**Kick-off: exoskeleton data glove, right hand**

Our customer runs teleoperated robot hands in its own control rooms. It needs a finger-linkage exoskeleton glove that measures how the operator's hand moves and sends the angles by radio. It has no drives. The customer owns the gloves and pays for repairs.

**Volume and cost:** 300 a year, at a factory cost of about €900 each.

**Wearer:** size L hand. Knuckle to middle joint is 45, 49, 44 and 34 mm from index to little finger, and 38 mm on the thumb.

**Needs**
- Three angles per digit: sideways swing, first bend and second bend.
- Fingers: 35° sideways, and from straight to 80° at the knuckle and 90° at the middle joint. Thumb: 80° sideways, then 65° and 85°.
- Each angle within 1° after calibration.
- Resistance at any joint below 5 mN m, so that the operator forgets the glove.
- Palm and gripping side of the fingers free of hard parts.
- With the hand flat, nothing more than 70 mm above the hand or finger beneath it.
- Mass 190 g.
- 3.2 hours on a charge, charged through USB-C, with no cable to the operator in use.
- A snag of 20 N across the top of a linkage on the hand must not pull it apart.
- A damaged digit is changed at the customer's bench with hand tools, while the other digits stay in place.
- Indoor use, with sweaty hands and daily knocks against desks.

**Our means:** a general instrument shop with sheet-metal work, milling, turning, several kinds of 3D printing, a small moulding press, a sewing room and electronics assembly. Regular suppliers cover castings, extrusions, stampings, gears, springs and coatings.

## Design

**What the hand asks for**

Five digits with three angles each make 15 sensors. The load that matters is the snag. With the hand flat, the index linkage's top pivot lies 40 mm above the middle of its swing bearings, so 20 N gives 20 × 40 = 800 N mm of tilt there.

**1. Sensors above the fingers, not beside them**

A sensor on the flank of each joint would read the angle directly. But the finger bases stand 23.5 mm apart and the gloved fingers are about 20 mm wide, which leaves some 3 mm. A sensor pod with its cap is 6.3 mm thick. The linkages therefore stand on the backs of the hand and digits, which also frees the palm.

**2. Two arches in series on each digit**

An arch is a crank and a coupler pinned together above the finger. It closes a four-bar loop through the wearer's own joint, so one sensor on the crank gives the bend. Two alternatives lose:
- One long arch to the fingertip mixes both bends into one reading.
- A telescopic rod to the first saddle needs 28 mm of stroke on the index (44 mm straight, 72 mm at 80°), and its slide would rub and bind under side load.

The first arch has links of 33 and 44 mm, 77 mm together. At 80° the index needs 71.9 mm, and at 90° 73.1 mm. The crank then stands 43° under the level and would land on its yoke at 50°, before the arch can straighten. The outer arch has 33 + 31 = 64 mm and needs 54 mm at most.

**3. The swing pivot stands behind the knuckle**

Over the index knuckle, the base's 10 mm nose would lie on the moving finger. I set the pivot 8 to 11 mm back. The finger then turns about a different centre, and the knit has to absorb the sideways offset: 11 × sin 25° = 4.6 mm at the index's limit, and 9 × sin 40° = 5.8 mm at the little finger's.

Two 4 × 9 × 4 mm bearings share one bore, with their centres 4 mm apart. The snag puts 800 / 4 = 200 N on each. With the finger bent back 20° the top pivot stands 47.5 mm up, and they take 950 / 4 = 238 N, above their static rating of about 225 N at best. A taller bearing pair would carry more but lift the whole linkage. The height limit leaves 10 mm for it, but it isn't in the model yet.

**4. Links that survive a snag**

The crank may take the whole 20 N, because the coupler's far end rests on cloth. Its 4.6 × 3 mm shank sees 20 × 26 = 520 N mm on 6.7 mm³, or 78 MPa. Printed PA12 breaks at about 45 MPa. Glass-filled PA6 bears it: even damp, it breaks at about 110 MPa.

Milled aluminium would too, but there are 3,000 cranks and 3,000 couplers a year. Moulding makes each in one shot, and the cost aim decides for it. The thumb's base crank comes from the crank's mould, with one pin moved to the other half.

**5. Pivots with no nylon in the clamp**

Plain nylon pivots are cheaper, but need play to run freely, and play is angle error. Each free pivot gets a 3 × 7 × 3 mm ball bearing. A stainless sleeve and an aluminium bush clamp its inner ring, metal on metal. At 0.15 N m the M2 screw pulls 150 / (0.2 × 2) = 375 N.

Damp nylon may loosen its grip on a bearing. The bearing's flange and the coupler therefore hold the eye between them, and the joint can shift by only 0.5 mm.

**6. Magnets read without contact**

Potentiometers add drag and wear. Each sensed axle carries a 4 mm magnet facing a 10 mm encoder board, 1.7 mm away at the bends and 1.8 mm at the swings. The axles are aluminium 7075, which isn't magnetic. Their knurls bite into the crank or into a softer 6061 hub, without backlash.

**7. Printed nylon for plates, bases, yokes and saddles**

With caps, box, lid and tray these are twelve different shapes, at 300 to 1,500 a year each. A mould for every one would weigh on the cost aim, so they are printed in PA12, and any bearing seats are reamed. Yoke and first saddle hold their crank's axle in two bearings of 7 mm outside diameter, so one reamer pass lines up both seats.

Bases, thumb deck and display box sit on two pegs, one in a round hole and one in a slot. The print's scatter then doesn't jam them.

**8. One lead per sensor**

A chain of sensors along each digit saves wire, but one break silences the digit and repair means soldering. I run 15 separate six-core leads, 1.2 mm thick, each with its own plug. A shrunk collar behind a notch takes the pull at each end. The leads hang in free loops.

**9. The cell stands outside the display box**

The box is 38 × 48 × 24 mm. Between its two boards are 9.1 mm, and the lead plugs take 3 mm of that. The cell with its tape needs 6.2 mm, so it doesn't fit. It goes in a flat housing, 43 × 37 × 9 mm, upright at the wrist end, with the USB-C socket in its upper edge. For 3.2 hours, the 0.5 Ah cell allows 0.5 / 3.2 = 156 mA, or 0.58 W.

**10. The plate leaves the wrist free**

One arched plate carries the four finger bases and the box. It is sewn to the palm strap and the glove, but not to the wrist strap, so the wrist can bend beneath it. The thumb has its own plate.

**Making**
- Nylon powder printing, PA12: plates, bases, thumb deck, yokes, saddles, caps, box, lid and tray.
- Injection moulding, PA6-GF30: cranks and couplers, then drilled; bearing seats reamed.
- Turning: sleeves in stainless 303, bushes and hubs in 6061, axles in 7075.
- Cut webbing: straps and clip tail.
- Circuit boards, FR4, etched and reflowed: encoder, lead, main and inlet boards.
- Bought: glove, 50 bearings, 15 magnets, cell, screen, switches, connectors, screws, inserts and strap hardware.

**Assembly**
1. Press in bearings and bushes; glue magnets into axles.
2. Build each digit's linkage on its base. Set the yoke screw before the crank covers it.
3. On a hand form, sew on straps and plates.
4. Lay the swing sensors in the plates, pass the four fingers' plugs up through their bases, screw the linkages down and bond the saddles.
5. Screw down box and lead board. Route the leads with the hand form closed to a fist, then plug them in.
6. Fit main board and screen, then the tray; plug in the cell and close the lid.
7. Sweep every sensor against a reference and store its correction table.

For a repair, lid and main board come off to reach the plugs. Base screws and pivot screws free the linkage, and the saddles are peeled from the cloth.

**Check against the brief**
- Three angles per digit: met, 15 sensors.
- Bend: met. Fingers reach 90° and 100°, the thumb 75° and 95°, if neighbouring digits move aside where they would meet.
- Swing: met, 40° or more per finger and 90° on the thumb, if neighbouring fingers move aside.
- 1° accuracy: to be tested. A board 0.5 mm off its axis may err by about 1°, so the correction table is essential.
- Resistance: to be tested; I estimate under 2 mN m.
- Palm free of hard parts: met; only cloth and strap lie there. The straps' plastic loops sit beside the index knuckle and under the wrist, outside the palm.
- Height: met, 60 mm at worst, over the little finger and the thumb.
- Mass: missed. I estimate 211 g against 190 g; the five linkages alone are 5 × 21 = 105 g. Before release the glove must lose 21 g, unless the customer accepts 211 g. Where they come from has still to be worked out: the printed pieces weigh 74 g together, so thinner walls alone would have to take more than a quarter of that, and the pivots' steel sleeves and screws weigh 20 × 0.56 = 11 g.
- Run time: to be tested. It holds only if the average stays at 156 mA and the cell gives its full 0.5 Ah, so the firmware must let the radio sleep between packets, and the sensors too if the measured current is still higher; 80 mA more would cut it to 0.5 / 0.236 = 2.1 hours. The lower average that an ageing cell needs has still to be worked out.
- USB-C and no cable in use: met; the socket charges the cell, and a radio module on the main board sends the angles.
- 20 N snag: to be tested. Without help from its press fit, the yoke would start to tip on its hub at 200 × 3.5 / 33 = 21 N with the hand flat, but at 200 × 3.5 / 40.5 = 17 N with the finger bent back 20°, where 20 N also takes the swing bearings past their static rating. Before that test the hub must grow from 7 mm to more than 8.1 mm, and the bearings must move further apart. An outer saddle's bearing may slip in damp nylon, by 0.5 mm at most.
- Repair: to be tested, above all peeling a saddle without tearing the knit.
- Sweat and knocks: to be tested; the bearings have shields but no seals.
- Cost: not costed; parts and labour must be priced against the €900 before release. Printed shapes, the shared crank mould and one sensor per arch serve it.

Other weak spots: on a longer hand the saddles must slide back in a tight fist. Bending the wrist back about 30° brings the cuff against the cell housing; we must ask the customer whether that is enough, or else raise the housing together with the box, whose own lower edge would meet the cuff a few degrees later. The peg patterns need a trial on the first printed lot, the button tabs a strain test, and the encoder's pins a check before boards are ordered. The model doesn't include the 21 g saving yet, and its encoder pins are still unchecked.

design.py (build123d, millimetres) builds the pieces and their assembly, and ends with product, the parts list, where each made piece names the folder of its shop programs. Its other words: bodies: what moves as one, the first standing still; joins: how the copies of a body hold; joints: a tree, each at 0 in the pose drawn; loops: pins that close a linkage; followers: pushed along until they touch; cables: drawn only; order: each copy with the way it comes from, and how far; show: about six seconds of the product at work; stands: false if it is held, hung or bolted down; limbs: a latch, tab or flap that bends as part of its piece; yearly: how many are made in a year; spec: the ratings, loads, sizes and flows of such a product; drives: what moves each axis. Part 1 of 3:

FILE: design.py
"""Exoskeleton data glove, right hand: five chains of two four-bar arches, with three magnetic encoders each."""
import math
from bisect import bisect
from collections import defaultdict, namedtuple
from functools import cache
from itertools import accumulate, pairwise

from build123d import *


# On the hand and along each digit, x points to the fingertips, y to the thumb's side and z out of the back.
HAND = Location((28.3, 9, 111.3), (67.2, 38.6, 121.5))  # between middle and ring finger, level with the display box's underside
THUMB_PLATE = Location((-30, 56.5, -59.5), (-75, -28, 27))  # its underside, on the thumb's swing axis
CROWN, PITCH = -2, 23.5  # the top of the arched hand plate; from finger base to finger base

# ahead: the swivel before the index's; roll: of its facet; spread, bend, curl: the pose of swing, knuckle and middle joint;
# saddle: from the knuckle; bone: knuckle to middle joint; outer: middle joint to outer saddle; knuckle, depth: before and under the swivel's bearings
Digit = namedtuple("Digit", "name ahead roll spread knuckle depth bend saddle bone curl outer")
INDEX = Digit("index", 0, -3, 6, 11, 16, 44, 36, 45, 48, 14)
MIDDLE = Digit("middle", 3, 1.5, 7, 11, 16, 24, 36, 49, -3, 18)
RING = Digit("ring", 2, 6, -3, 11, 21, 0, 30, 44, -1, 16)
LITTLE = Digit("little", -7, 10.5, -21, 9, 23, -7, 20, 34, -6, 15)
THUMB = Digit("thumb", 0, 0, 24, 8, 21.5, 40, 18, 38, 9, 13)
FINGERS = (INDEX, MIDDLE, RING, LITTLE)
DIGITS = (*FINGERS, THUMB)

# Standard parts
Bearing = namedtuple("Bearing", "bore outside width flange lip inner")
F683 = Bearing(3, 7, 3, 8.1, 0.8, 4.3)
MF74 = Bearing(4, 7, 2.5, 8.2, 0.6, 4.9)
F684 = Bearing(4, 9, 4, 10.3, 1, 5.6)
MAGNET_D, MAGNET_H = 4, 1
M2, M2_CLEAR, M2_HEAD_ROOM, PAN_D, PAN_H, WASHER_D, WASHER_T = 2, 2.2, 4.4, 4, 1.6, 7, 0.5
PLAIN_WASHER_D, PLAIN_WASHER_T = 5, 0.3  # ISO 7089
INSERT_D, INSERT_L, INSERT_HOLE = 3, 3, 4.2  # INSERT_D: of the hole, into which the wider knurl melts
LEAD_IN, PRESS, DRILL_POINT = 0.3, 0.06, 118  # PRESS: a bearing's reamed seat is tight by so much at most, and by 0.03 at least

# Links. In a fist the first arch spans 73 of its 77 mm
CRANK, CURVED, STRAIGHT = 33, 44, 31  # from eye to eye
LINK_T, SHANK, CRANK_EYE, COUPLER_EYE, BLEND = 3, 4.6, 10.6, 9, 4
SAG, SAG_AT, SAG_R = 5, 25, 22  # the curved coupler's knee, from the apex
RING_BOSS, STAND_OFF, DRAFT, EDGE_R = 5.6, 0.5, 1, 0.4  # RING_BOSS bears on a bearing's inner ring only; EDGE_R: the blend on an outer edge
COUPLER_Y = -LINK_T / 2 - STAND_OFF  # its face toward the crank
HUB_Y = -3.5  # the crank's hub reaches toward the cheek

# Pivot sleeve, bush and axles
SHAFT_PLAY = 0.01
SLEEVE_HEAD, SLEEVE_HEAD_H, SLEEVE_RIM, SLEEVE_CROWN, SLEEVE_L = 4.3, 1.4, 0.4, 2.8, 4.8
EYE_BORE, BUSH_FLANGE, BUSH_BORE, BUSH_SOCKET, BUSH_EDGE = 4.5, 7.4, F683.bore, 2.8, 0.1  # BUSH_BORE: reamed, so the sleeve fits it as it does the bearing
BUSH_L = LINK_T + 2 * STAND_OFF
KEY_AF, KEY_DEPTH, KEY_PILOT, KEY_PILOT_DEPTH = 2, 1, 2.05, 1.2  # the hexagon socket in a sleeve's head
AXLE_D, HUB_BORE, KNURL_GRIP = 4, 3.7, 0.04  # a knurl is turned so much over its bore, and rises by 0.16 more; an axle's still passes the bearings
PRINTED_PLAY, CLAMP_GAP, END_FLOAT = 0.3, 0.3, 0.4  # CLAMP_GAP: a bend axle ends so far inside its bearing; END_FLOAT: on each side of the pod's bearing
CUP_D, CUP_L, CUP_DEPTH, GLUE = 5.4, 1.6, 1, 0.05
AXLE_THREAD, AXLE_DRILL, TAP_DRILL = 4.6, 5.6, 1.6

# Clevis and sensor pod, across the digit
CHEEK_Y, CHEEK_T, CHEEK_W, CHEEK_TOP, CHEEK_R = -7, 3, 12, 6.5, 4
POD_BOSS_Y, POD_BOSS_D, POD_Y, SEAM_Y, BOARD_Y, CAP_Y = 2, 9.6, 3.5, 4.5, 8.2, 9.8
CLEVIS_FLOOR, CLEVIS_BEVEL = 6.2, 2  # under the crank's axis
ENCODER, ENCODER_T, ENCODER_R = 10, 0.8, 1.5
ENCODER_PAD_X, ENCODER_PAD_YS = -2.9, (3.7, 2.7, 1.7, -1.7, -2.7, -3.7)  # a lead's cores fan out to these pads
POCKET, SPIGOT, CAP_WALL, CHIP_ROOM = 10.3, 11.8, 1.1, 8.8
LEAD_D, LEAD_NOTCH = 1.2, 1.3  # six twisted cores, each 0.39 over its insulation
COLLAR_D, COLLAR_L = 2, 2.5  # shrunk and glued on each end of a lead, it lies behind a notch and takes the pull
COLLAR_X = -(SPIGOT + PRINTED_PLAY) / 2  # its outer end, from an encoder's axis

# Yoke, from the top of its base
YOKE_AXIS, YOKE_FOOT = 13, 1.8
YOKE_HUB_D, YOKE_HUB_TOP, YOKE_SEAT = 7, 4, 5.3  # the yoke is clamped between its metal hub's top and the washer on YOKE_SEAT
CRANK_STOP = 50  # so far under the level the crank lands on the yoke's floor, short of the arch's dead centre
YOKE_POD_W, YOKE_POD_TOP, YOKE_POD_LOW, YOKE_POD_R, YOKE_POD_CUT, EAR, EAR_H = 18, 8.5, 10.5, 3.5, 4.5, 2.2, 4.6

# Saddles, from the crown of their soles; UP: the crown over the finger's axis
SADDLE_T, SADDLE_W, SOLE_R = 1.6, 16, 13
FIRST_UP, FIRST_L, FIRST_PIN, FIRST_AXIS, FIRST_LEG = 10, 19, (-6, 10.5), (6, 16.5), 2.5
OUTER_UP, OUTER_L, OUTER_PIN = 9, 18, (0, 13)
LUG_R, STRAP_SLOT, STRAP_SLOT_H, STRAP_SLOT_Z = 5.6, 12, 2.8, 3.7
SADDLE_POD_W, SADDLE_POD_TOP, SADDLE_POD_LOW, SADDLE_POD_R = 14, 7, 10.5, 3.5

# Swivels and plates
DECK, DECK_D, TAIL_T, TAIL_END, TAIL_R, BASE_W, NOSE_D = 7, 13.4, 4.5, -25, 5, 21, 20
FLOAT = 0.2  # under a swivel's upper flange, so that the print's scatter can't pinch the two bearings
BASE_SCREWS, BASE_SCREW_SEAT = ((-17, 3.4), (-17, -3.4)), 2.4
LEAD_SLOT, LEAD_SLOT_W = (-15, -6.5), 2.4  # the swing lead rises through its base here, plug first
PLATE_T, PLATE_FLOOR, PLATE_RIB, PLATE_SPINE = 5, 0.8, 12.6, (-21.5, -14.5)
STITCH_D, STITCH_SUNK = 1.5, 0.7  # pairs of holes by which the hand plate is sewn on, with a groove for the thread
NOSE_STITCHES, SPINE_STITCHES, HEEL_STITCHES = ((-0.8, 7.6), (-4, 7.1)), ((-19.5, 9), (-16.5, 9)), ((-40, 8), (-36, 8))  # on both sides
TONGUE_T, TONGUE_W, TONGUE_END, TONGUE_RIM, NECK_STEP = 7, 24, -57, 2.5, (-27, -24, -3.2)  # NECK_STEP: from x to x its top falls to z, under the bases
HEEL, WRIST_ROOM = (-43, -33), 26.5  # from x to x the tongue stands on the back of the hand; behind that it keeps this radius from the wrist's axis
PEG_D, PEG_H, PEG_SLOT = 2, 1.2, 2.7  # PEG_SLOT: the length of the second peg's hole
PEGGED_CLEAR = 2.4  # ISO 273 medium, for the M2 screws of a printed piece that its pegs locate
BASE_PEGS = ((3.5, 7), (3.5, -7))
THUMB_W, THUMB_T, THUMB_END, THUMB_R, THUMB_FLOOR, THUMB_DECK, THUMB_SLOT, THUMB_TOP = 19, 4, -35, 3, 6, 8, 9.6, 13.5
POCKET_WALL, COLLAR_WALL = 1, 1.5  # round the thumb's swing encoder, and behind its lead's collar
THUMB_POST, THUMB_SCREW, THUMB_PEGS = (-16.5, -9.5), (-12.7, 0), ((-13, 5.4), (-13, -5.4))
THUMB_BARS, BAR_D, BAR_L, NEEDLE_W, NEEDLE_DEPTH = (-2, -15, -28), 2, 13, 6, 2.4  # the thumb plate is sewn on round three bars in its underside

# Display box, from the middle of its rear lower edge
BOX_AT, BOX_L, BOX_W, BOX_H, BOX_R, WALL, LID_T = (-67, 3, 0), 38, 48, 24, 2, 1.4, 1.4
BUTTONS, BUTTON_Z, BUTTON_D, BUTTON_NECK, BUTTON_ROOT, BUTTON_PROUD, SLIT, TAB_T = (31, 24.5, 6), 13, 4.2, 2.6, 6, 0.8, 0.5, 0.7
WINDOW, WINDOW_L, WINDOW_W, WINDOW_DEPTH, WINDOW_BEVEL = (16, 1.8), 11, 25.5, 2.4, (2.2, 1.3)
LAMP, LAMP_D = (4.6, -11), 3
BOX_SCREWS, BOX_PEGS = ((13.5, 0), (26, 0)), ((18, -8), (35, 8))  # the first peg also holds the clip's tail
BOARD_Z, MAIN_T, MAIN_L, MAIN_W = 11.3, 1, 33, 44
MAIN_SCREWS, MAIN_REST, BOSS_D = ((32.5, 0), (5.4, 2)), 1.9, 5.4  # MAIN_REST: a ledge in each corner
LEAD_BOARD_X, LEAD_BOARD_W, LEAD_BOARD_T, LEAD_BOARD_CUT = (2, 29.4), 43.6, 0.8, 4  # it lies on the floor
LEAD_Z, LEAD_PITCH, LEAD_MIDDLE, SOCKET_ROWS = 9.3, 2.2, 4.2, (24.6, 15.7)  # the leads lie in a comb, on both sides of the main board's front boss
ENTRY_W, ENTRY_Z, ENTRY_H = 42, 11.5, 2.2  # the slot over the comb, through which the plugs are passed
SOCKET_W, SOCKET_T, SOCKET_H, PLUG_W, PLUG_T, PLUG_DEPTH, PLUG_HEAD, PLUG_GRIP = 7, 2, 1.75, 5.6, 1.25, 1.3, (6.4, 1.65, 1.2), 0.02  # JST SUR, six ways, top entry
STACK_AT, STACK_PITCH, STACK_PINS, STACK_W, STACK_SOCKET_H, STACK_HEADER_H, STACK_PIN, STACK_DEPTH = (6.8, 11), 1.27, 5, 3.4, 4.4, 2.5, 0.4, 3  # from board to board
POWER_X, CELL_SOCKET_Y, INLET_SOCKET_Y, POWER_PITCH, POWER_L, POWER_H, POWER_SIDE, POWER_WALL = 28.5, 7, 13.2, 1.2, 4.3, 1.4, 0.9, 0.4  # JST ACH
SWITCH_Y, SWITCH_L, SWITCH_W, SWITCH_H, SWITCH_STEM, SWITCH_TRAVEL, NUB = 19.85, 3.5, 2.9, 1.35, 0.65, 0.2, 0.3  # NUB: the gap before the stem
STEM_W, STEM_H, STEM_COLLAR = 1.7, 0.8, 0.3
SCREEN_L, SCREEN_W, SCREEN_T, GLASS_L, GLASS_W, GLASS_T, HEADER_Y, HEADER_PITCH = 38, 12, 1.2, 30, 11.6, 1.5, 20.2, 2.54
GLASS_GAP, BUMPER_D, BUMPER_H, BUMPER_Y = 0.3, 8, 3, -9  # the screen's free end rests on the radio module
SKIRT_H, SKIRT_T, SKIRT_PLAY, CATCH_W, CATCH_L, BARB, BARB_H, BARB_BACK, PRY = 1.5, 0.8, 0.15, 8, 9.5, 0.55, 2.1, 30, (6, 0.8)
LID_KEY_Y, LID_KEY_W, LID_KEY_T = -13, 3, 0.9  # a rib in the front wall and a gap in the skirt: the lid fits one way only

# Flat housing, from the middle of the box's rear upper edge
FLAT_W, FLAT_T, FLAT_ROOT, FLAT_END, FLAT_R, FLAT_ROOT_R, FLAT_WALL, FLAT_SEAM = 43, 9, -18, 19, 5.5, 3, 1.1, -2.4
FLAT_SCREWS = ((14.4, 12.4), (-14.4, 12.4))
RIB_T, RIB_END, RIB_DEPTH, RIB_PLAY, RIB_LEAD = 0.8, 13, 7.4, 0.25, 1.5
LATCHES, LATCH_W, LATCH_T, LATCH_L, LATCH_X, LATCH_PLAY = (9, -9), 5, 0.8, 8, -6.8, 0.25  # under the root wall; LATCH_X: the barbs' face; LATCH_PLAY: from there to the edge that they hold on
SIDE_SLOT, SIDE_SLOT_H = (-7, 6), 2
USB_MOUTH, USB_SHELL, USB_L, USB_WAY = (8.4, 2.6), (8.94, 3.2), 7.3, (9.5, 3.8)  # USB-C receptacle
USB_FRONT = FLAT_END - 0.1
INLET_X, INLET_T, INLET_W, INLET_Z, INLET_R, INLET_PEGS, INLET_PEG_D, INLET_PEG_HOLE = -6.3, 0.8, 36, (9, 17.7), 3.5, ((8.5, 11.6), (-8.5, 11.6)), 1.6, 1.8  # the USB socket's board
CELL_T, CELL_W, CELL_L, CELL_BOARD, CELL_Z, TAPE_T = 6, 25, 37, 4, -4.2, 0.2  # pouch cell 602535
CELL_PLAY, CELL_STOP_H, CELL_STOPS = 0.25, 3.4, ((-14, -9), (6.2, 8.8))  # from z to z, the tray has two stops at each end of the cell
CELL_RIB = (8.8, 9.7)  # it keeps the cell off the screws' bosses, and carries the inlet board's edge
WIRE_D, WIRE_WINDOW = 0.8, ((14, 19.2), (-9, -4.6))  # the two power plugs are passed into the box here: y, z

# Straps and their loops. Hooks and loops are woven on the same face, so a free end grips where it lies back on its strap
WRIST_W, PALM_W, STRAP_T, FOLD_R = 19, 16, 1, 1.4
Ends = namedtuple("Ends", "folds tabs")  # how far round each end lies back on the strap, in degrees, and how far it then runs on straight
WRIST_ENDS, PALM_ENDS = Ends((4, 70), (2, 3)), Ends((2, None), (1, 45))  # the palm strap's free end lies along the palm
# Under the hand the palm strap is cut narrow and swept back, to lie behind the crease of the knuckles. A run is the x of its rear and front edge; PALM_RUN gives each its y
FULL_RUN, NARROW_RUN, SWEPT_RUN = (-PALM_W / 2, PALM_W / 2), (-PALM_W / 2, 3), (-12, -3.5)
PALM_RUN = ((-44, *FULL_RUN), (-36, *NARROW_RUN), (5, *NARROW_RUN), (30, *SWEPT_RUN), (41, *SWEPT_RUN), (54, *FULL_RUN))
LOOP_SPAN, LOOP_BAR, LOOP_SIDE, LOOP_H, LOOP_PLAY = 9, 2.5, 2.8, 3.6, 1  # span: from bar to bar
TAIL_W, TAIL_L, CLIP_L, CLIP_W, CLIP_T, CLIP_TURN, CLIP_GRIP = 9, 44, 15, 14, 3.4, -25, 3  # CLIP_GRIP: so far the tail reaches in
CLIP_RIBS, CLIP_RIB_PITCH, CLIP_RIB_D = 4, 2.8, 1.6
TAIL_EYE = 4.5  # its peg, from its end

# The glove's hand: each section is wrapped round six circles (y, z, r): index, crown, ring, little finger, heel, ball of the thumb
CLOTH, ROUNDING = 0.8, 1.5
SIDES = ((170, 310, 14), (310, 410, 9), (410, 530, 11))  # palm, thumb's side, back: degrees round a section, points
SPINE_Z, WRIST_X, WRIST_LEAN, WRIST_YAW, PALM_X, PALM_YAW = -28, -66, 22, -4, -6, -12
WRIST = ((17, -1, 19), (10, 3, 19), (0, 3, 19), (-7, -2, 20), (-6, -3, 19), (18.5, -4.5, 20.5))
PALM = ((44, 8.5, 11), (12.5, 4.8, 15.5), (-11.5, 3.6, 15), (-30.5, 1.8, 14), (-17.5, -2, 12), (36, -1, 19))
CUFF_ROWS = (  # from the wrist strap's middle: along the forearm, growth of the section, shift in y and z
    (-36.5, 0.7, -5.8, 7), (-29, -0.5, -4.3, 4.5), (-21, -1.3, -2.8, 2.8), (-15, -0.6, -1.2, 1), (-WRIST_W / 2, 0, 0, 0), (0, 0, 0, 0), (WRIST_W / 2, 0, 0, 0))
CREASES, CREASE_H, CREASE_PITCH, CREASE_SKEW = (-32, -10), 0.7, 7, 0.12  # where the strap gathers the cuff
HEEL_ROWS = (  # from the wrist strap to the palm strap: x, y, z, lean, yaw, circles
    (-47, -1, -31, 15, -4, ((23, 3, 18), (9, 5, 18), (-3, 4, 17), (-14, -1, 17), (-8, -6, 17), (26.3, -21.5, 17))),
    (-37, 0, -29, 8, -5, ((26, 4, 17), (9, 4.5, 17), (-9, 3, 16), (-22, -2, 15), (-13, -7, 15), (36.5, -30, 15.8))),
    (-28, 0, -28, 2, -8, ((34, 4.5, 15.5), (10, 4.6, 16), (-12, 3, 15), (-27, -1, 14.5), (-15, -7, 14), (44.7, -37, 14))),
    (-25, 1, -28, 0, -10, ((37.5, 6, 14), (11, 5, 15.5), (-12.5, 3.4, 15), (-28.5, 0.5, 14), (-16, -6, 13), (42.5, -37, 13))),
    (-22.5, 2, -28, 0, -11.5, ((41, 7.3, 12.5), (11.5, 4.8, 15.5), (-12, 3.6, 15), (-30, 1.3, 14), (-17, -4, 12.5), (37.5, -27, 12.5))),
    (-20, 2.4, -28, 0, -12, ((43, 8, 11.5), (12, 4.8, 15.5), (-12, 3.6, 15), (-30.5, 1.8, 14), (-17.5, -2.5, 12), (35, -10, 16))))
KNUCKLE_ROWS = (
    (9, -2, -28, 0, -10, ((38, 5.5, 13), (14, 5, 14.5), (-10, 3.5, 14), (-29, 0.5, 12.5), (-14, -1, 11), (35, -4, 13.5))),
    (14.5, -1, -28, 0, -6, ((35, 4, 11), (15, 5.5, 12), (-9, 3.5, 11), (-19.5, -1.5, 7.5), (-11, 1, 9), (34, -3, 10))),
    (17.5, 0, -28, 0, -4, ((32, 3, 5), (16, 6, 6), (-8, 3, 6), (-14, 1, 4), (-8, 1, 5), (31, 0, 5))))

# The suede palm, seen from below, and its tongues over the web of the thumb: centre, radius
PALM_PANEL, SIDE_SEAM = ((-60, -60), (-65, 8), (-62, 25), (-30, 42), (40, 56), (40, -60)), -32
WEB_PATCHES, PATCH_TILT, PATCH_DEPTH = (((-4, 47, -51), 12), ((16, 47, -29), 6)), 34, 36
WEB_PITCH, WEB_HEM, HEM_BELOW = 4.4, 1.2, 18  # the pores of the thumb's patch; its stitched hem, which ends so far under the patch's centre
PORED = ((-59, -23), (-61, 8), (-59, 22), (-31, 37), (-18, 28), (-24, -41), (-30, -39))
PORE_D, PORE_PITCH, PORE_MARGIN = 0.9, 6, 2

# The glove's fingers. seam: of the suede, over the axis, at the joints and at the tip; first: rows from the knuckle; second: rows from the middle joint. A row is: along, half width, back, belly
Stall = namedtuple("Stall", "seam first second")
STALLS = {
    INDEX: Stall((-7, -2), ((-5, 8, 7.5, 9), (0, 9.2, 9.2, 10), (9, 9.6, 9.6, 12.5), (18, 10.2, 9.8, 15.5), (27, 10, 9.9, 13.5), (36, 9.6, 10, 11)), ((9, 9.4, 8.9, 11), (23, 9.4, 8.7, 13.5), (32, 9.2, 6.5, 13.5), (40, 8.4, 4.5, 11), (45, 6, 3, 5.5))),
    MIDDLE: Stall((-6, -12), ((-5, 8.5, 7.5, 10), (0, 10, 9.6, 11), (9, 10, 9.8, 12), (18, 10, 9.8, 11.5), (27, 9.8, 9.9, 10.5), (41, 9.5, 10, 10)), ((8, 9.3, 9, 10), (26, 9, 8.8, 11), (38, 8.6, 4.5, 13.5), (51, 8, 2, 14), (57, 6.6, -0.5, 14))),
    RING: Stall((-6, -12), ((-5, 8.5, 9, 10), (0, 9.8, 10.4, 11), (7, 10, 10.4, 11), (14, 10, 10.2, 11), (21, 9.8, 9.9, 10.5), (37, 9.4, 10, 10)), ((7, 9.2, 9, 10), (24, 8.8, 8.9, 12), (36, 8.4, 5.5, 14), (48, 7.2, 1, 14.5), (57, 5, -5, 13))),
    LITTLE: Stall((-4, -6), ((-5, 8, 10, 9.5), (0, 9.2, 11.5, 10), (10, 9.4, 10, 10), (19, 9.4, 9.9, 9.5), (27, 9.2, 10, 9)), ((7, 8.8, 9, 8.5), (23, 8.6, 8.9, 8), (32, 8, 6, 9), (41, 6.6, 2, 9.5), (47, 4.5, -1, 8.5))),
    THUMB: Stall((-7, -3), ((-9, 8.5, 7, 10), (0, 11.8, 11.2, 13), (8, 12, 9.9, 16), (18, 11.8, 9.8, 17), (28, 11, 9.9, 16)), ((6, 10.6, 9, 13), (21, 10.2, 9, 12.5), (29, 9, 6, 11), (35, 7.5, 3.5, 8), (39, 4.5, 1, 5)))}
FULLNESS, TIP_DOME, TIP_FLAT = 2.4, 1.4, 0.6  # of a finger's section: 2 is an ellipse
SEAM_UP, SEAM_W, SEAM_DEPTH = 4.5, 0.5, 0.3  # the seam round a finger's back panel, over its axis at the joints

# The wearer's joints, from the straight hand: swing, knuckle, middle joint
TRAVEL = {INDEX: ((-15, 25), (-20, 90), (-8, 100)), MIDDLE: ((-20, 20), (-20, 90), (-8, 100)), RING: ((-25, 20), (-20, 90), (-8, 100)),
          LITTLE: ((-40, 10), (-15, 90), (-8, 100)), THUMB: ((-30, 60), (-10, 75), (-10, 95))}
ROOM = {
    INDEX: {"ring spread": -16, "middle spread": -25}, MIDDLE: {"index spread": 15, "little spread": -5, "ring spread": -18},
    RING: {"index spread": 15, "middle spread": 12, "little spread": -12}, LITTLE: {"index spread": 7, "middle spread": 6, "ring spread": 16}, THUMB: {"index knuckle": -35, "index middle joint": -40}}
BEND_ROOM = {INDEX: {"thumb spread": -24, "thumb knuckle": -48}, MIDDLE: {"index spread": 6}}

# Leads and wires
LEAD_BEND, WIRE_BEND, WIRE_PITCH = 4, 2.5, 0.85
INLET_PADS = ((8.5, 16.6), (8.5, 15.2))  # ground, 5 V
GUIDES = {"f": "first segment", "c": "curved coupler", "y": "yoke"}  # what a point of a loop moves with, if not with the hand
ROUTES = {  # each sensor's place among its digit's three notches of the comb, and its free loop
    INDEX: {
        "swing": (2, ((-12, 33, 8), (-15, 24, 11), (-22, 13, 9))),
        "base": (1, ((-19, 40, 19), (-23, 31, 24), (-18, 21, 23), (-17, 15, 17), (-21, 13, 12))),
        "outer": (0, ((44, 46, -12, "f"), (29, 50, -10, "c"), (22, 50, -6, "c"), (12, 45, 7), (2, 45, 6), (-10, 51, 5), (-17, 54, -2), (-19, 55, -8), (-10, 58, -13), (-3, 58, -8), (-5, 54, -2), (-9, 49, 4), (-14, 38, 9), (-17, 27, 9), (-22, 18, 9)))},
    MIDDLE: {
        "swing": (2, ((-14, 7, 9), (-18, 4, 10), (-21, 2, 10))),
        "base": (1, ((-18, 15, 21), (-24, 10, 26), (-22, 0, 30), (-14, 0, 17), (-18, 4, 12))),
        "outer": (0, ((45, 31, -7, "f"), (37, 31, -12, "c"), (22, 28, -4, "c"), (24, 24, 6, "c"), (22, 22, 11, "c"), (32, 23, 0, "c"), (25, 22, 1, "c"), (12, 22, 6), (0, 23, 5), (-9, 20, 6), (-17, 14, 8), (-22, 11, 9)))},
    RING: {
        "swing": (2, ((-14, -12, 7), (-18, -11, 9))),
        "base": (1, ((-16, -6, 19), (-26, -10, 24), (-20, -24, 22), (-11, -15, 14), (-17, -8, 11), (-22, -6, 10))),
        "outer": (0, ((35, -6, 3, "f"), (25, -3, 3, "c"), (14, -2, 8, "c"), (12, -2, 23, "c"), (21, 5, 18, "c"), (27, 4, 11, "c"), (25, 2, 2, "c"), (8, 1, 4), (1, 0, 6), (-11, -2, 8), (-20, -3, 9)))},
    LITTLE: {
        "swing": (1, ((-17, -35, 1), (-18, -25, 7), (-20, -19, 8))),
        "base": (2, ((-21, -26, 17), (-26, -29, 19), (-27, -35, 16), (-18, -37, 11), (-16, -31, 7), (-16, -21, 4), (-22, -16, 11))),
        "outer": (0, ((11, -35, 0, "f"), (6, -32, 6, "c"), (10, -28, 19, "c"), (25, -26, 17, "c"), (21, -25, 6, "c"), (11, -25, 3), (2, -24, 3), (-8, -21, 5), (-15, -16, 7), (-22, -11, 9)))},
    THUMB: {
        "swing": (2, ((-27, 59, -40), (-22, 59, -31), (-12, 60, -11), (-11, 54, 5), (-13, 43, 11), (-15, 27, 12), (-22, 20, 10))),
        "base": (1, ((-27, 91, -60, "y"), (-22, 95, -57, "y"), (-26, 94, -47, "y"), (-31, 84, -42, "y"), (-42, 81, -37, "y"), (-48, 76, -40), (-44, 70, -47), (-34, 66, -43), (-24, 62, -31), (-12, 61, -9), (-11, 55, 7), (-14, 39, 16), (-17, 29, 14), (-22, 22, 11))),
        "outer": (0, ((-17, 78, -82, "f"), (-22, 77, -73, "c"), (-19, 63, -56, "c"), (-25, 62, -45), (-21, 66, -22), (-10, 70, 2), (-9, 67, 18), (-13, 52, 26), (-18, 34, 19), (-24, 23, 10)))}}


def along(y):
    """A sketch plane along the digit at y; extrusions run toward the little finger."""
    return Plane.XZ.offset(-y)


def across(x=0, z=0, y=0):
    """A pivot's frame: its z points to the thumb's side."""
    return Location((x, y, z), (-90, 0, 0))


FLIP = Rot(180, 0, 0)


def turned(*profile):
    """A solid of revolution about z, through the points (r, z)."""
    with BuildPart() as solid:
        with BuildSketch(Plane.XZ):
            with BuildLine():
                Polyline(*profile, close=True)
            make_face()
        revolve(axis=Axis.Z)
    return solid.part


def bore(d, depth, counter=0, counter_depth=0):
    """The room of a hole down from z = 0, with its lead-in and any counterbore."""
    mouth = [(counter / 2, 0), (counter / 2, -counter_depth)] if counter else []
    return turned((0, 0), *mouth, (d / 2 + LEAD_IN, -counter_depth), (d / 2, -counter_depth - LEAD_IN), (d / 2, -depth), (0, -depth))


def seat(bearing):
    """The room of a flanged bearing that lies flush with z = 0."""
    return bore(bearing.outside - PRESS, bearing.width, bearing.flange + PRINTED_PLAY, bearing.lip)


def screw_way(depth, head_depth, head=M2_HEAD_ROOM, clear=M2_CLEAR):
    return turned((0, 0), (head / 2, 0), (head / 2, -head_depth), (clear / 2, -head_depth), (clear / 2, -depth), (0, -depth))


def drill_point(d):
    return d / 2 / math.tan(math.radians(DRILL_POINT / 2))


def ring_boss(height):
    """It stands on z = 0, with a lead-in."""
    r = RING_BOSS / 2
    return turned((0, 0), (r, 0), (r - 0.02, height - LEAD_IN), (r - LEAD_IN, height), (0, height))


def block(x, y, z, mode=Mode.ADD):
    """Adds a box between these pairs of limits to the piece in hand."""
    with Locations((min(x), min(y), min(z))):
        Box(*(abs(b - a) for a, b in (x, y, z)), align=(Align.MIN,) * 3, mode=mode)


def cut(room, *places):
    for place in places:
        add(place * room, mode=Mode.SUBTRACT)


def corners_near(sketch, centre, r):
    return [v for v in sketch.vertices() if abs(math.dist((v.X, v.Y), centre) - r) < 0.01 and abs(v.Y - centre[1]) > 0.01]


# ---- links

APEX_FLANGE = across(CRANK, y=LINK_T / 2)  # away from the coupler, so that the crank's eye is captive between the two


def crank(flange_at):
    """Moulded, with the parting line between shank and hub. The hub is pressed on its axle's knurl, up to the cheek's bearing, and floats clear of the pod's."""
    with BuildPart() as link:
        with BuildSketch(along(-LINK_T / 2)) as outline:
            Rectangle(CRANK, SHANK, align=(Align.MIN, Align.CENTER))
            with Locations((0, 0), (CRANK, 0)):
                Circle(CRANK_EYE / 2)
            fillet([v for v in outline.vertices() if abs(abs(v.Y) - SHANK / 2) < 0.01], BLEND)
        extrude(amount=-LINK_T)
        with BuildSketch(along(-LINK_T / 2)):
            Circle(CRANK_EYE / 2)
        extrude(amount=-HUB_Y - LINK_T / 2, taper=DRAFT)
        draft(link.faces().filter_by(lambda face: abs(face.center().Y) < 0.01), along(-LINK_T / 2).reverse(), DRAFT)
        fillet(link.faces().sort_by(Axis.Y)[-1].edges(), EDGE_R)
        add(across(y=HUB_Y) * FLIP * ring_boss(HUB_Y - CHEEK_Y - CHEEK_T))
        cut(bore(HUB_BORE, LINK_T / 2 - CHEEK_Y), across(y=LINK_T / 2))
        cut(seat(F683), flange_at)
    return link.part


def make_crank():
    return crank(APEX_FLANGE)


def make_thumb_crank():
    """It lies turned over in the thumb's yoke, so its flange is sunk on the hub's side. The crank's mould makes it, with the eye's pin moved to the other half."""
    return crank(FLIP * APEX_FLANGE)


def coupler(length, sag):
    """A bush is pressed into each eye, so no screw squeezes the nylon."""
    with BuildPart() as link:
        with BuildSketch(along(COUPLER_Y)) as outline:
            with BuildLine():
                if sag:
                    FilletPolyline((0, 0), (SAG_AT, -sag), (length, 0), radius=SAG_R)
                else:
                    Line((0, 0), (length, 0))
                offset(amount=SHANK / 2)
            make_face()
            with Locations((0, 0), (length, 0)):
                Circle(COUPLER_EYE / 2)
            fillet([v for x in (0, length) for v in corners_near(outline, (x, 0), COUPLER_EYE / 2)], BLEND)
        extrude(amount=LINK_T)
        draft(link.faces().filter_by(Axis.Y, reverse=True), along(COUPLER_Y - LINK_T).reverse(), DRAFT)
        fillet(link.faces().sort_by(Axis.Y)[-1].edges(), EDGE_R)
        cut(bore(EYE_BORE, LINK_T), *(across(x, y=COUPLER_Y - LINK_T) * FLIP for x in (0, length)))
    return link.part


def make_curved_coupler():
    return coupler(CURVED, SAG)


def make_straight_coupler():
    return coupler(STRAIGHT, 0)


# ---- sensor pods, about the crank's axis

def yoke_pod_outline():
    half = YOKE_POD_W / 2
    with BuildSketch() as outline:
        with Locations((0, YOKE_POD_TOP)):
            Rectangle(YOKE_POD_W, YOKE_POD_TOP + YOKE_POD_LOW, align=(Align.CENTER, Align.MAX))
        chamfer(outline.vertices().group_by(Axis.Y)[0], YOKE_POD_CUT)
        fillet(outline.vertices(), YOKE_POD_R)
        RectangleRounded(2 * (half + EAR), EAR_H, 0.6)
    return outline.sketch


def saddle_pod_outline():
    with BuildSketch() as outline:
        with Locations((0, SADDLE_POD_TOP)):
            Rectangle(SADDLE_POD_W, SADDLE_POD_TOP + SADDLE_POD_LOW, align=(Align.CENTER, Align.MAX))
        fillet(outline.vertices().group_by(Axis.Y)[-1], SADDLE_POD_R)
        fillet(outline.vertices().group_by(Axis.Y)[0].sort_by(Axis.X)[-1], SADDLE_POD_R - 1)
    return outline.sketch


LEAD_Y = BOARD_Y - COLLAR_D / 2  # where a lead leaves its pod


def notch(width):
    """A round-bottomed notch about the origin, open toward +x."""
    with BuildSketch() as shape:
        Circle(width / 2)
        Rectangle(2 * COLLAR_D, width, align=(Align.MIN, Align.CENTER))
    return shape.sketch


def clevis(pod_outline, low):
    """Cheek, floor and pod wall, down to low under the axis. The spigot centres board and cap on the bearing"""
    with BuildPart() as fork:
        with BuildSketch(along(CHEEK_Y + CHEEK_T)) as cheek:
            with Locations((0, CHEEK_TOP)):
                Rectangle(CHEEK_W, CHEEK_TOP + low, align=(Align.CENTER, Align.MAX))
            fillet(cheek.vertices().group_by(Axis.Y)[-1], CHEEK_R)
            fillet(cheek.vertices().group_by(Axis.Y)[0], CLEVIS_BEVEL)
        extrude(amount=CHEEK_T)
        fillet(fork.faces().sort_by(Axis.Y)[0].edges().filter_by_position(Axis.Z, -CLEVIS_FLOOR, CHEEK_TOP), EDGE_R)
        with BuildSketch(along(SEAM_Y)) as floor:
            with Locations((0, -CLEVIS_FLOOR)):
                Rectangle(CHEEK_W, low - CLEVIS_FLOOR, align=(Align.CENTER, Align.MAX))
            lower = floor.vertices().group_by(Axis.Y)[0]
            fillet(lower, CLEVIS_BEVEL)
            chamfer(floor.vertices().group_by(Axis.Y)[-1], CLEVIS_BEVEL)
        extrude(amount=SEAM_Y - CHEEK_Y - CHEEK_T)
        with BuildSketch(along(SEAM_Y)):
            add(pod_outline)
        extrude(amount=SEAM_Y - POD_Y)
        with BuildSketch(along(POD_Y)):
            Circle(POD_BOSS_D / 2)
        extrude(amount=POD_Y - POD_BOSS_Y)
        with BuildSketch(along(BOARD_Y + ENCODER_T)):
            RectangleRounded(SPIGOT, SPIGOT, ENCODER_R + 0.8)
            RectangleRounded(CHIP_ROOM, CHIP_ROOM, ENCODER_R, mode=Mode.SUBTRACT)
        extrude(amount=BOARD_Y + ENCODER_T - SEAM_Y)
        with BuildSketch(along(BOARD_Y + ENCODER_T)):
            RectangleRounded(POCKET, POCKET, ENCODER_R)
        extrude(amount=ENCODER_T, mode=Mode.SUBTRACT)
        with BuildSketch(Plane.YZ):  # the bed of the lead's collar
            with Locations((LEAD_Y, 0)):
                add(notch(COLLAR_D + 2 * GLUE))
        extrude(amount=-SPIGOT, mode=Mode.SUBTRACT)
        cut(seat(MF74), across(y=SEAM_Y))
        cut(seat(F683), across(y=CHEEK_Y) * FLIP)
    return fork.part


def cap(pod_outline):
    with BuildPart() as cover:
        with BuildSketch(along(CAP_Y)):
            add(pod_outline)
        extrude(amount=CAP_Y - SEAM_Y)
        fillet(cover.faces().sort_by(Axis.Y)[-1].edges(), EDGE_R)
        with BuildSketch(along(BOARD_Y + ENCODER_T)):  # hollow but for four ribs, which centre it on the spigot
            add(pod_outline)
            offset(amount=-CAP_WALL)
            for turn in (0, 90):
                Rectangle(2 * YOKE_POD_W, EAR_H, rotation=turn, mode=Mode.SUBTRACT)
            RectangleRounded(SPIGOT + PRINTED_PLAY, SPIGOT + PRINTED_PLAY, ENCODER_R + 0.9)
        extrude(amount=BOARD_Y + ENCODER_T - SEAM_Y, mode=Mode.SUBTRACT)
        with BuildSketch(Plane.YZ):  # the lead passes here, its collar doesn't
            with Locations((LEAD_Y, 0)):
                add(notch(LEAD_NOTCH), rotation=180)
        extrude(amount=-YOKE_POD_W, mode=Mode.SUBTRACT)
    return cover.part


def make_yoke_cap():
    return cap(yoke_pod_outline())


def make_saddle_cap():
    return cap(saddle_pod_outline())


def make_yoke():
    """It is pressed on its hub's knurl, and a screw and washer clamp it on the hub's wide top"""
    floor = YOKE_AXIS - CLEVIS_FLOOR
    with BuildPart() as yoke:
        add(Pos(0, 0, YOKE_AXIS) * clevis(yoke_pod_outline(), YOKE_AXIS - YOKE_FOOT))
        with BuildSketch(along(POD_BOSS_Y)):
            with Locations(Location((0, YOKE_AXIS), -CRANK_STOP)):
                with Locations((CLEVIS_FLOOR, 0)):
                    Rectangle(CRANK, SHANK, align=(Align.MIN, Align.CENTER))
        extrude(amount=POD_BOSS_Y - CHEEK_Y - CHEEK_T, mode=Mode.SUBTRACT)
        cut(bore(YOKE_HUB_D, YOKE_HUB_TOP - YOKE_FOOT), Pos(0, 0, YOKE_FOOT) * FLIP)
        cut(screw_way(floor - YOKE_HUB_TOP, floor - YOKE_SEAT, PLAIN_WASHER_D + PRINTED_PLAY), Pos(0, 0, floor))
    return yoke.part


# ---- saddles

def sole(length):
    with BuildPart() as shell:
        with BuildSketch(Plane.YZ):
            with Locations((0, -SOLE_R)):
                Circle(SOLE_R + SADDLE_T)
                Circle(SOLE_R, mode=Mode.SUBTRACT)
                Rectangle(SADDLE_W, 2 * SOLE_R, align=(Align.CENTER, Align.MIN), mode=Mode.INTERSECT)
        extrude(amount=length / 2, both=True)
        fillet(shell.edges().filter_by(Axis.X).group_by(Axis.Z)[-1], 2 * EDGE_R)
    return shell.part


def strap_slot():
    with BuildSketch() as slot:
        with Locations((0, STRAP_SLOT_Z)):
            RectangleRounded(STRAP_SLOT, STRAP_SLOT_H, 0.4)
    return slot.sketch


def lug(pin, rear, front):
    """The web that carries a bearing at pin, with a slot for a finger strap."""
    def touch(foot, way):
        reach = math.dist(foot, pin)
        angle = math.atan2(foot[1] - pin[1], foot[0] - pin[0]) + way * math.acos(LUG_R / reach)
        return pin[0] + LUG_R * math.cos(angle), pin[1] + LUG_R * math.sin(angle)

    feet = (rear, SADDLE_T / 2), (front, SADDLE_T / 2)
    with BuildPart() as web:
        with BuildSketch(along(LINK_T / 2)):
            with BuildLine():
                sides = Polyline(touch(feet[0], -1), *feet, touch(feet[1], 1))
                ThreePointArc(touch(feet[1], 1), (pin[0], pin[1] + LUG_R), touch(feet[0], -1))
            make_face()
            add(strap_slot(), mode=Mode.SUBTRACT)
        extrude(amount=LINK_T)
        fillet([edge for face in web.faces().filter_by(Axis.Y) for edge in face.outer_wire().edges().sort_by(Axis.Z)[1:]], EDGE_R)
        cut(seat(F683), across(*pin, LINK_T / 2))
    return web.part


def make_first_saddle():
    front = FIRST_L / 2
    with BuildPart() as saddle:
        with BuildSketch(Plane.YZ.offset(front)):
            with Locations(((CHEEK_Y + SADDLE_W / 2) / 2, FIRST_AXIS[1] - SADDLE_POD_LOW - 0.1)):
                Rectangle(SADDLE_W / 2 - CHEEK_Y, SOLE_R, align=(Align.CENTER, Align.MAX))
            with Locations(((CHEEK_Y + SEAM_Y) / 2, FIRST_AXIS[1] - SADDLE_POD_LOW)):
                Rectangle(SEAM_Y - CHEEK_Y, 2)
            with Locations((0, -SOLE_R)):
                Circle(SOLE_R + SADDLE_T / 2, mode=Mode.SUBTRACT)
        extrude(amount=-FIRST_LEG)
        add(sole(FIRST_L))
        add(lug(FIRST_PIN, -front, front))
        with BuildSketch(along(LINK_T / 2)):  # under the clevis the web runs on round the slot, up to the leg
            with Locations((0, SADDLE_T / 2)):
                Rectangle(front, FIRST_AXIS[1] - SADDLE_POD_LOW - SADDLE_T / 2, align=Align.MIN)
            add(strap_slot(), mode=Mode.SUBTRACT)
        extrude(amount=LINK_T)
        add(Pos(FIRST_AXIS[0], 0, FIRST_AXIS[1]) * clevis(saddle_pod_outline(), SADDLE_POD_LOW))
        with BuildSketch(along(POD_BOSS_Y)):
            with Locations(FIRST_AXIS):
                Circle(CLEVIS_FLOOR)  # room for the crank's hub
        extrude(amount=POD_BOSS_Y - CHEEK_Y - CHEEK_T, mode=Mode.SUBTRACT)
    return saddle.part


def make_outer_saddle():
    with BuildPart() as saddle:
        add(sole(OUTER_L))
        add(lug(OUTER_PIN, -OUTER_L / 2, OUTER_L / 2))
    return saddle.part


# ---- swivels and plates

def swivel_seats():
    """Two like bearings share one bore. The upper one's flange stands proud; the lower one lies flush."""
    cut(bore(F684.outside - PRESS, DECK, F684.flange + PRINTED_PLAY, FLOAT), Pos(0, 0, DECK))
    cut(seat(F684), FLIP)


def peg_holes(places, z):
    """A round hole locates the piece on its first peg. A slot along the line of both takes the second, which only keeps it from turning"""
    (x, y), (slot_x, slot_y) = places
    width, depth = PEG_D + PRINTED_PLAY, PEG_H + 0.3
    with BuildPart() as slot:
        with BuildSketch():
            SlotOverall(PEG_SLOT, width)
        extrude(amount=depth)
        with BuildSketch():
            SlotOverall(PEG_SLOT + 2 * LEAD_IN, width + 2 * LEAD_IN)
        extrude(amount=LEAD_IN, taper=45)
    cut(bore(width, depth), Pos(x, y, z) * FLIP)
    cut(slot.part, Pos(slot_x, slot_y, z) * Rot(0, 0, math.degrees(math.atan2(slot_y - y, slot_x - x))))


def pegs(places, frame):
    for x, y in places:
        add(frame * Pos(x, y) * turned((0, -0.5), (PEG_D / 2, -0.5), (PEG_D / 2, PEG_H - LEAD_IN), (PEG_D / 2 - LEAD_IN, PEG_H), (0, PEG_H)))


SWING_LEAD_Z = PLATE_FLOOR + ENCODER_T + COLLAR_D / 2 - PLATE_T

def encoder_pocket(frame, lead_end):
    """The swing encoder lies under the magnet; its lead leaves to the rear, through a notch that holds the collar back."""
    with BuildPart() as room:
        with BuildSketch():
            RectangleRounded(POCKET, POCKET, ENCODER_R)
        extrude(amount=PLATE_FLOOR - PLATE_T)
        for width, end in ((COLLAR_D + 2 * GLUE, COLLAR_X), (LEAD_NOTCH, lead_end)):
            with BuildSketch(Plane.YZ):
                with Locations((0, SWING_LEAD_Z)):
                    add(notch(width), rotation=90)
            extrude(amount=end, mode=Mode.ADD)
    cut(room.part, frame)


def stitches(frame, pair, depth):
    """A pair of holes for the needle on each side of a frame's x axis, joined by a groove in which the thread lies sunk."""
    with BuildPart() as room:
        for side in (1, -1):
            ends = [(x, side * y) for x, y in pair]
            with BuildSketch():
                with Locations(*ends):
                    Circle(STITCH_D / 2)
            extrude(amount=-depth)
            with BuildSketch():
                SlotCenterPoint([sum(v) / 2 for v in zip(*ends)], ends[0], STITCH_D + 0.2)
            extrude(amount=-STITCH_SUNK)
    cut(room.part, frame)


def make_finger_base():
    with BuildPart() as base:
        with BuildSketch() as plan:
            with BuildLine():
                Polyline((0, NOSE_D / 2), (TAIL_END / 2, BASE_W / 2), (TAIL_END, BASE_W / 2), (TAIL_END, -BASE_W / 2), (TAIL_END / 2, -BASE_W / 2), (0, -NOSE_D / 2))
                ThreePointArc((0, -NOSE_D / 2), (NOSE_D / 2, 0), (0, NOSE_D / 2))
            make_face()
            fillet(plan.vertices().group_by(Axis.X)[0], TAIL_R)
        extrude(amount=TAIL_T)
        chamfer(base.faces().sort_by(Axis.Z)[-1].edges(), 0.4)
        add(turned((0, TAIL_T), (NOSE_D / 2 - 2, TAIL_T), (DECK_D / 2, DECK), (0, DECK)))
        swivel_seats()
        cut(screw_way(TAIL_T, TAIL_T - BASE_SCREW_SEAT, clear=PEGGED_CLEAR), *(Pos(x, y, TAIL_T) for x, y in BASE_SCREWS))
        with BuildSketch():
            with Locations((sum(LEAD_SLOT) / 2, 0)):
                SlotOverall(LEAD_SLOT[1] - LEAD_SLOT[0], LEAD_SLOT_W)
        extrude(amount=DECK, mode=Mode.SUBTRACT)
        with BuildSketch():
            with Locations(*((-9.5, way * 5.6) for way in (1, -1))):
                RectangleRounded(8, 6, 1.5)  # lightening pockets
        extrude(amount=TAIL_T - WALL, mode=Mode.SUBTRACT)
        peg_holes(BASE_PEGS, 0)
    return base.part


def facet(d):
    """The middle of a finger's facet of the arched hand plate, at x = 0."""
    way, inner = (1, MIDDLE) if d in (INDEX, MIDDLE) else (-1, RING)
    edge = Pos(0, 0, CROWN) * Rot(inner.roll, 0, 0) * (Location() if d is inner else Pos(0, way * PITCH) * Rot(d.roll - inner.roll, 0, 0))
    return edge * Pos(0, way * PITCH / 2)


def station(d):
    """The underside of a digit's swivel bearings, on the hand."""
    return THUMB_PLATE * Pos(0, 0, THUMB_DECK) if d is THUMB else facet(d) * Pos(d.ahead, 0)


BOX = Pos(BOX_AT)
WRIST_AT = Location((WRIST_X, 0, SPINE_Z), (0, WRIST_LEAN, WRIST_YAW))
PALM_AT = Location((PALM_X, 0, SPINE_Z), (0, 0, PALM_YAW))
TAIL_AT = BOX * Pos(*BOX_PEGS[0]) * Pos(0, TAIL_EYE, -STRAP_T)


def tongue():
    """A beam under the display box. Its heel is shaped to the back of the hand; its end floats, and the wrist strap passes under it as the wrist bends"""
    step_from, step_to, step_z = NECK_STEP
    with BuildPart() as beam:
        with BuildSketch(along(BOX_AT[1])):
            with BuildLine():
                Polyline((TONGUE_END, 0), (step_from, 0), (step_to, step_z), (PLATE_SPINE[0] + 1, step_z), (PLATE_SPINE[0] + 1, -TONGUE_T), (TONGUE_END, -TONGUE_T), close=True)
            make_face()
        extrude(amount=TONGUE_W / 2, both=True)
        fillet(beam.edges().filter_by(Axis.Z).group_by(Axis.X)[0], TONGUE_RIM)
        with BuildSketch(Plane(WRIST_AT * across())):
            Circle(WRIST_ROOM)
        extrude(amount=TONGUE_W, both=True, mode=Mode.SUBTRACT)
        block(HEEL, (BOX_AT[1] - TONGUE_W / 2, BOX_AT[1] + TONGUE_W / 2), (-TONGUE_T, -2 * TONGUE_T))
        add(hand_form(), mode=Mode.SUBTRACT)
        with BuildSketch(Plane(TAIL_AT)):  # the box clamps the clip's tail in this recess
            with Locations((0, PRINTED_PLAY)):
                Rectangle(TAIL_W + 2 * PRINTED_PLAY, TAIL_L, align=(Align.CENTER, Align.MAX))
        extrude(amount=STRAP_T, mode=Mode.SUBTRACT)
        with BuildSketch(Plane(BOX).offset(-STRAP_T)):
            with Locations(BOX_PEGS[0]):
                Circle(PEG_D / 2)
        extrude(amount=STRAP_T)
        pegs(BOX_PEGS, BOX)
        stitches(Pos(0, BOX_AT[1]), HEEL_STITCHES, 2 * TONGUE_T)
        cut(bore(INSERT_D, TONGUE_T - 1), *(BOX * Pos(x, y) for x, y in BOX_SCREWS))
    return beam.part


def make_hand_plate():
    """The noses lie on the palm strap, and spine and heel, behind the strap, on the glove. All are sewn through; nothing ties the plate to the wrist."""
    with BuildPart() as plate:
        for d in FINGERS:
            with BuildSketch(Plane(station(d))):
                Circle(NOSE_D / 2)
                Rectangle(-PLATE_SPINE[0] + max(d.ahead, 0), PLATE_RIB, align=(Align.MAX, Align.CENTER))
            extrude(amount=-PLATE_T)
            inset = (PITCH - PLATE_RIB) / 2
            with BuildSketch(Plane(facet(d))):
                with Locations((PLATE_SPINE[0], -PITCH / 2 + inset * (d is LITTLE))):
                    Rectangle(PLATE_SPINE[1] - PLATE_SPINE[0], PITCH - inset * (d in (INDEX, LITTLE)), align=Align.MIN)
            extrude(amount=-PLATE_T - STRAP_T * (d in (INDEX, MIDDLE)))
        add(tongue())
        for d in FINGERS:
            pegs(BASE_PEGS, station(d))
            encoder_pocket(station(d), LEAD_SLOT[0] + 3)
            stitches(station(d), NOSE_STITCHES, PLATE_T)
            cut(bore(INSERT_D, INSERT_HOLE), *(station(d) * Pos(x, y) for x, y in BASE_SCREWS))
        for d in (MIDDLE, RING):
            stitches(facet(d), SPINE_STITCHES, TONGUE_T)
    return plate.part


def thumb_plan(rear):
    with BuildSketch() as plan:
        Circle(THUMB_W / 2)
        Rectangle(-rear, THUMB_W, align=(Align.MAX, Align.CENTER))
    return plan.sketch


def make_thumb_plate():
    """A wall rises round the encoder to the deck. The lead passes a notch in it, and the deck shuts the collar in behind"""
    with BuildPart() as plate:
        with BuildSketch() as plan:
            add(thumb_plan(THUMB_END))
            fillet(plan.vertices().group_by(Axis.X)[0], THUMB_R)
        extrude(amount=THUMB_T)
        fillet(plate.edges().group_by(Axis.Z)[-1].filter_by_position(Axis.X, THUMB_END, THUMB_POST[0]), 2 * EDGE_R)
        with BuildSketch():
            add(thumb_plan(THUMB_POST[0]))
        extrude(amount=THUMB_FLOOR)
        with BuildSketch():
            RectangleRounded(POCKET + 2 * POCKET_WALL, POCKET + 2 * POCKET_WALL, ENCODER_R + POCKET_WALL)
            RectangleRounded(COLLAR_D + 2 * COLLAR_WALL, COLLAR_WALL - COLLAR_X, EDGE_R, align=(Align.CENTER, Align.MAX))
        extrude(amount=THUMB_DECK - FLOAT)
        block(THUMB_POST, (-THUMB_W / 2, THUMB_W / 2), (0, THUMB_SLOT))
        pegs(THUMB_PEGS, Pos(0, 0, THUMB_SLOT))
        encoder_pocket(Pos(0, 0, THUMB_DECK) * Rot(0, 0, 90), -THUMB_W)
        cut(bore(INSERT_D, INSERT_HOLE + 0.5), Pos(*THUMB_SCREW, THUMB_SLOT))
        with BuildSketch():
            with Locations(*((x, 0) for x in THUMB_BARS)):
                RectangleRounded(NEEDLE_W, BAR_L, 1)
        extrude(amount=NEEDLE_DEPTH, mode=Mode.SUBTRACT)
        with BuildSketch(along(0)):
            with Locations(*((x, 0) for x in THUMB_BARS)):
                Circle(BAR_D / 2)
        extrude(amount=BAR_L / 2 + 1, both=True)
    return plate.part


def make_thumb_deck():
    under, top = THUMB_SLOT - THUMB_DECK, THUMB_TOP - THUMB_DECK
    with BuildPart() as deck:
        with BuildSketch(Plane.XY.offset(under)):
            add(thumb_plan(THUMB_POST[0]))
        extrude(amount=top - under)
        fillet(deck.faces().sort_by(Axis.Z)[-1].edges(), EDGE_R)
        with BuildSketch():
            Circle(DECK_D / 2)
        extrude(amount=DECK)
        swivel_seats()
        cut(bore(PEGGED_CLEAR, top), Pos(*THUMB_SCREW, top))
        peg_holes(THUMB_PEGS, under)
    return deck.part


# ---- turned pieces

def make_pivot_sleeve():
    """Tapped M2 up to the socket by which a key holds it; its head bears on z = 0."""
    r = (F683.bore - SHAFT_PLAY) / 2
    with BuildPart() as sleeve:
        with BuildSketch(Plane.XZ):
            with BuildLine():
                Polyline((SLEEVE_CROWN / 2, SLEEVE_HEAD_H), (M2 / 2, SLEEVE_HEAD_H), (M2 / 2, -SLEEVE_L), (r - 0.2, -SLEEVE_L), (r, 0.2 - SLEEVE_L), (r, 0), (SLEEVE_HEAD / 2, 0), (SLEEVE_HEAD / 2, SLEEVE_RIM))
                TangentArc((SLEEVE_HEAD / 2, SLEEVE_RIM), (SLEEVE_CROWN / 2, SLEEVE_HEAD_H), tangent=(0, 1))
            make_face()
        revolve(axis=Axis.Z)
        with BuildSketch(Plane.XY.offset(SLEEVE_HEAD_H)):
            Circle(KEY_PILOT / 2)
        extrude(amount=-KEY_PILOT_DEPTH, mode=Mode.SUBTRACT)
        with BuildSketch(Plane.XY.offset(SLEEVE_HEAD_H)):
            RegularPolygon(KEY_AF / 2, 6, major_radius=False)
        extrude(amount=-KEY_DEPTH, mode=Mode.SUBTRACT)
    return sleeve.part


def bush_profile():
    """The outside, from the nose at z = 0 down to the flange's face."""
    knurl, flange = (EYE_BORE + KNURL_GRIP) / 2, BUSH_FLANGE / 2
    return [(F683.inner / 2, 0), (knurl, -STAND_OFF), (knurl, STAND_OFF - BUSH_L), (flange, STAND_OFF - BUSH_L), (flange, -BUSH_L)]


def make_pivot_bush():
    """Its knurl is pressed into a coupler's eye. The screw draws sleeve, inner ring and bush together, metal on metal, and the sleeve ends short of the socket's floor"""
    socket = BUSH_BORE / 2
    return turned(*bush_profile(), (M2_CLEAR / 2, -BUSH_L), (M2_CLEAR / 2, -BUSH_SOCKET), (socket, -BUSH_SOCKET), (socket, -BUSH_EDGE), (socket + BUSH_EDGE, 0))


def yoke_hub_profile():
    """The outside, from the top down to the nose, in the yoke's heights."""
    knurl = (YOKE_HUB_D + KNURL_GRIP) / 2
    return [(knurl - 0.1, YOKE_HUB_TOP), (knurl, YOKE_HUB_TOP - LEAD_IN), (knurl, YOKE_FOOT), (RING_BOSS / 2, YOKE_FOOT), (RING_BOSS / 2, F684.lip)]


def make_yoke_hub():
    """It is pressed on the swing axle's knurl. The axle ends short of its top, so the screw clamps yoke, hub and both inner rings on the axle's cup"""
    hole = HUB_BORE / 2
    return turned(*yoke_hub_profile(), (hole + LEAD_IN, F684.lip), (hole, F684.lip + LEAD_IN), (hole, YOKE_HUB_TOP))


# An axle stands on its magnet's cup at z = 0. It is plain up to journal and knurled up to shoulder; beyond that a bend axle's pin runs on to its tip
Axle = namedtuple("Axle", "journal shoulder tip")
BEND_CUP_Y = SEAM_Y + END_FLOAT
BEND_AXLE = Axle(BEND_CUP_Y - POD_BOSS_Y + 0.2, BEND_CUP_Y - CHEEK_Y - CHEEK_T, BEND_CUP_Y - CHEEK_Y - CLAMP_GAP)  # its screw clamps the cheek's inner ring on the shoulder
SWING_TIP = DECK + YOKE_HUB_TOP - FLOAT
SWING_AXLE = Axle(DECK + F684.lip - 0.2, SWING_TIP, SWING_TIP)


def axle_profile(axle):
    """The outside, from the tip down to the cup's rim."""
    big, knurl, small = (AXLE_D - SHAFT_PLAY) / 2, (HUB_BORE + KNURL_GRIP) / 2, (F683.bore - SHAFT_PLAY) / 2
    pin = [(small - 0.2, axle.tip), (small, axle.tip - 0.2), (small, axle.shoulder)] if axle.tip > axle.shoulder else []
    return [*pin, (knurl - 0.1, axle.shoulder), (knurl, axle.shoulder - LEAD_IN), (knurl, axle.journal + 0.1),
            (big, axle.journal), (big, 0), (MF74.inner / 2, 0), (CUP_D / 2, MF74.inner / 2 - CUP_D / 2), (CUP_D / 2, -CUP_L)]


def magnet_axle(axle):
    pocket, floor = (MAGNET_D + GLUE) / 2, CUP_DEPTH - CUP_L
    thread, drilled = axle.tip - AXLE_THREAD, axle.tip - AXLE_DRILL
    return turned(*axle_profile(axle), (pocket, -CUP_L), (pocket, floor), (0, floor), (0, drilled - drill_point(TAP_DRILL)), (TAP_DRILL / 2, drilled), (TAP_DRILL / 2, thread), (M2 / 2, thread), (M2 / 2, axle.tip))


def make_bend_axle():
    return magnet_axle(BEND_AXLE)


def make_swing_axle():
    return magnet_axle(SWING_AXLE)


# ---- display box

INNER_L, INNER_W, RIM_Z = BOX_L - 2 * WALL, BOX_W - 2 * WALL, BOX_H - LID_T
FLAT_AT = Pos(0, 0, BOX_H)  # on the box
CATCH_Z = RIM_Z - CATCH_L + BARB_H  # the edge that the barbs hold on
LEAD_YS = [LEAD_MIDDLE + k * LEAD_PITCH for k in range(7, -1, -1)] + [-LEAD_MIDDLE - k * LEAD_PITCH for k in range(7)]  # from the thumb's to the little finger's
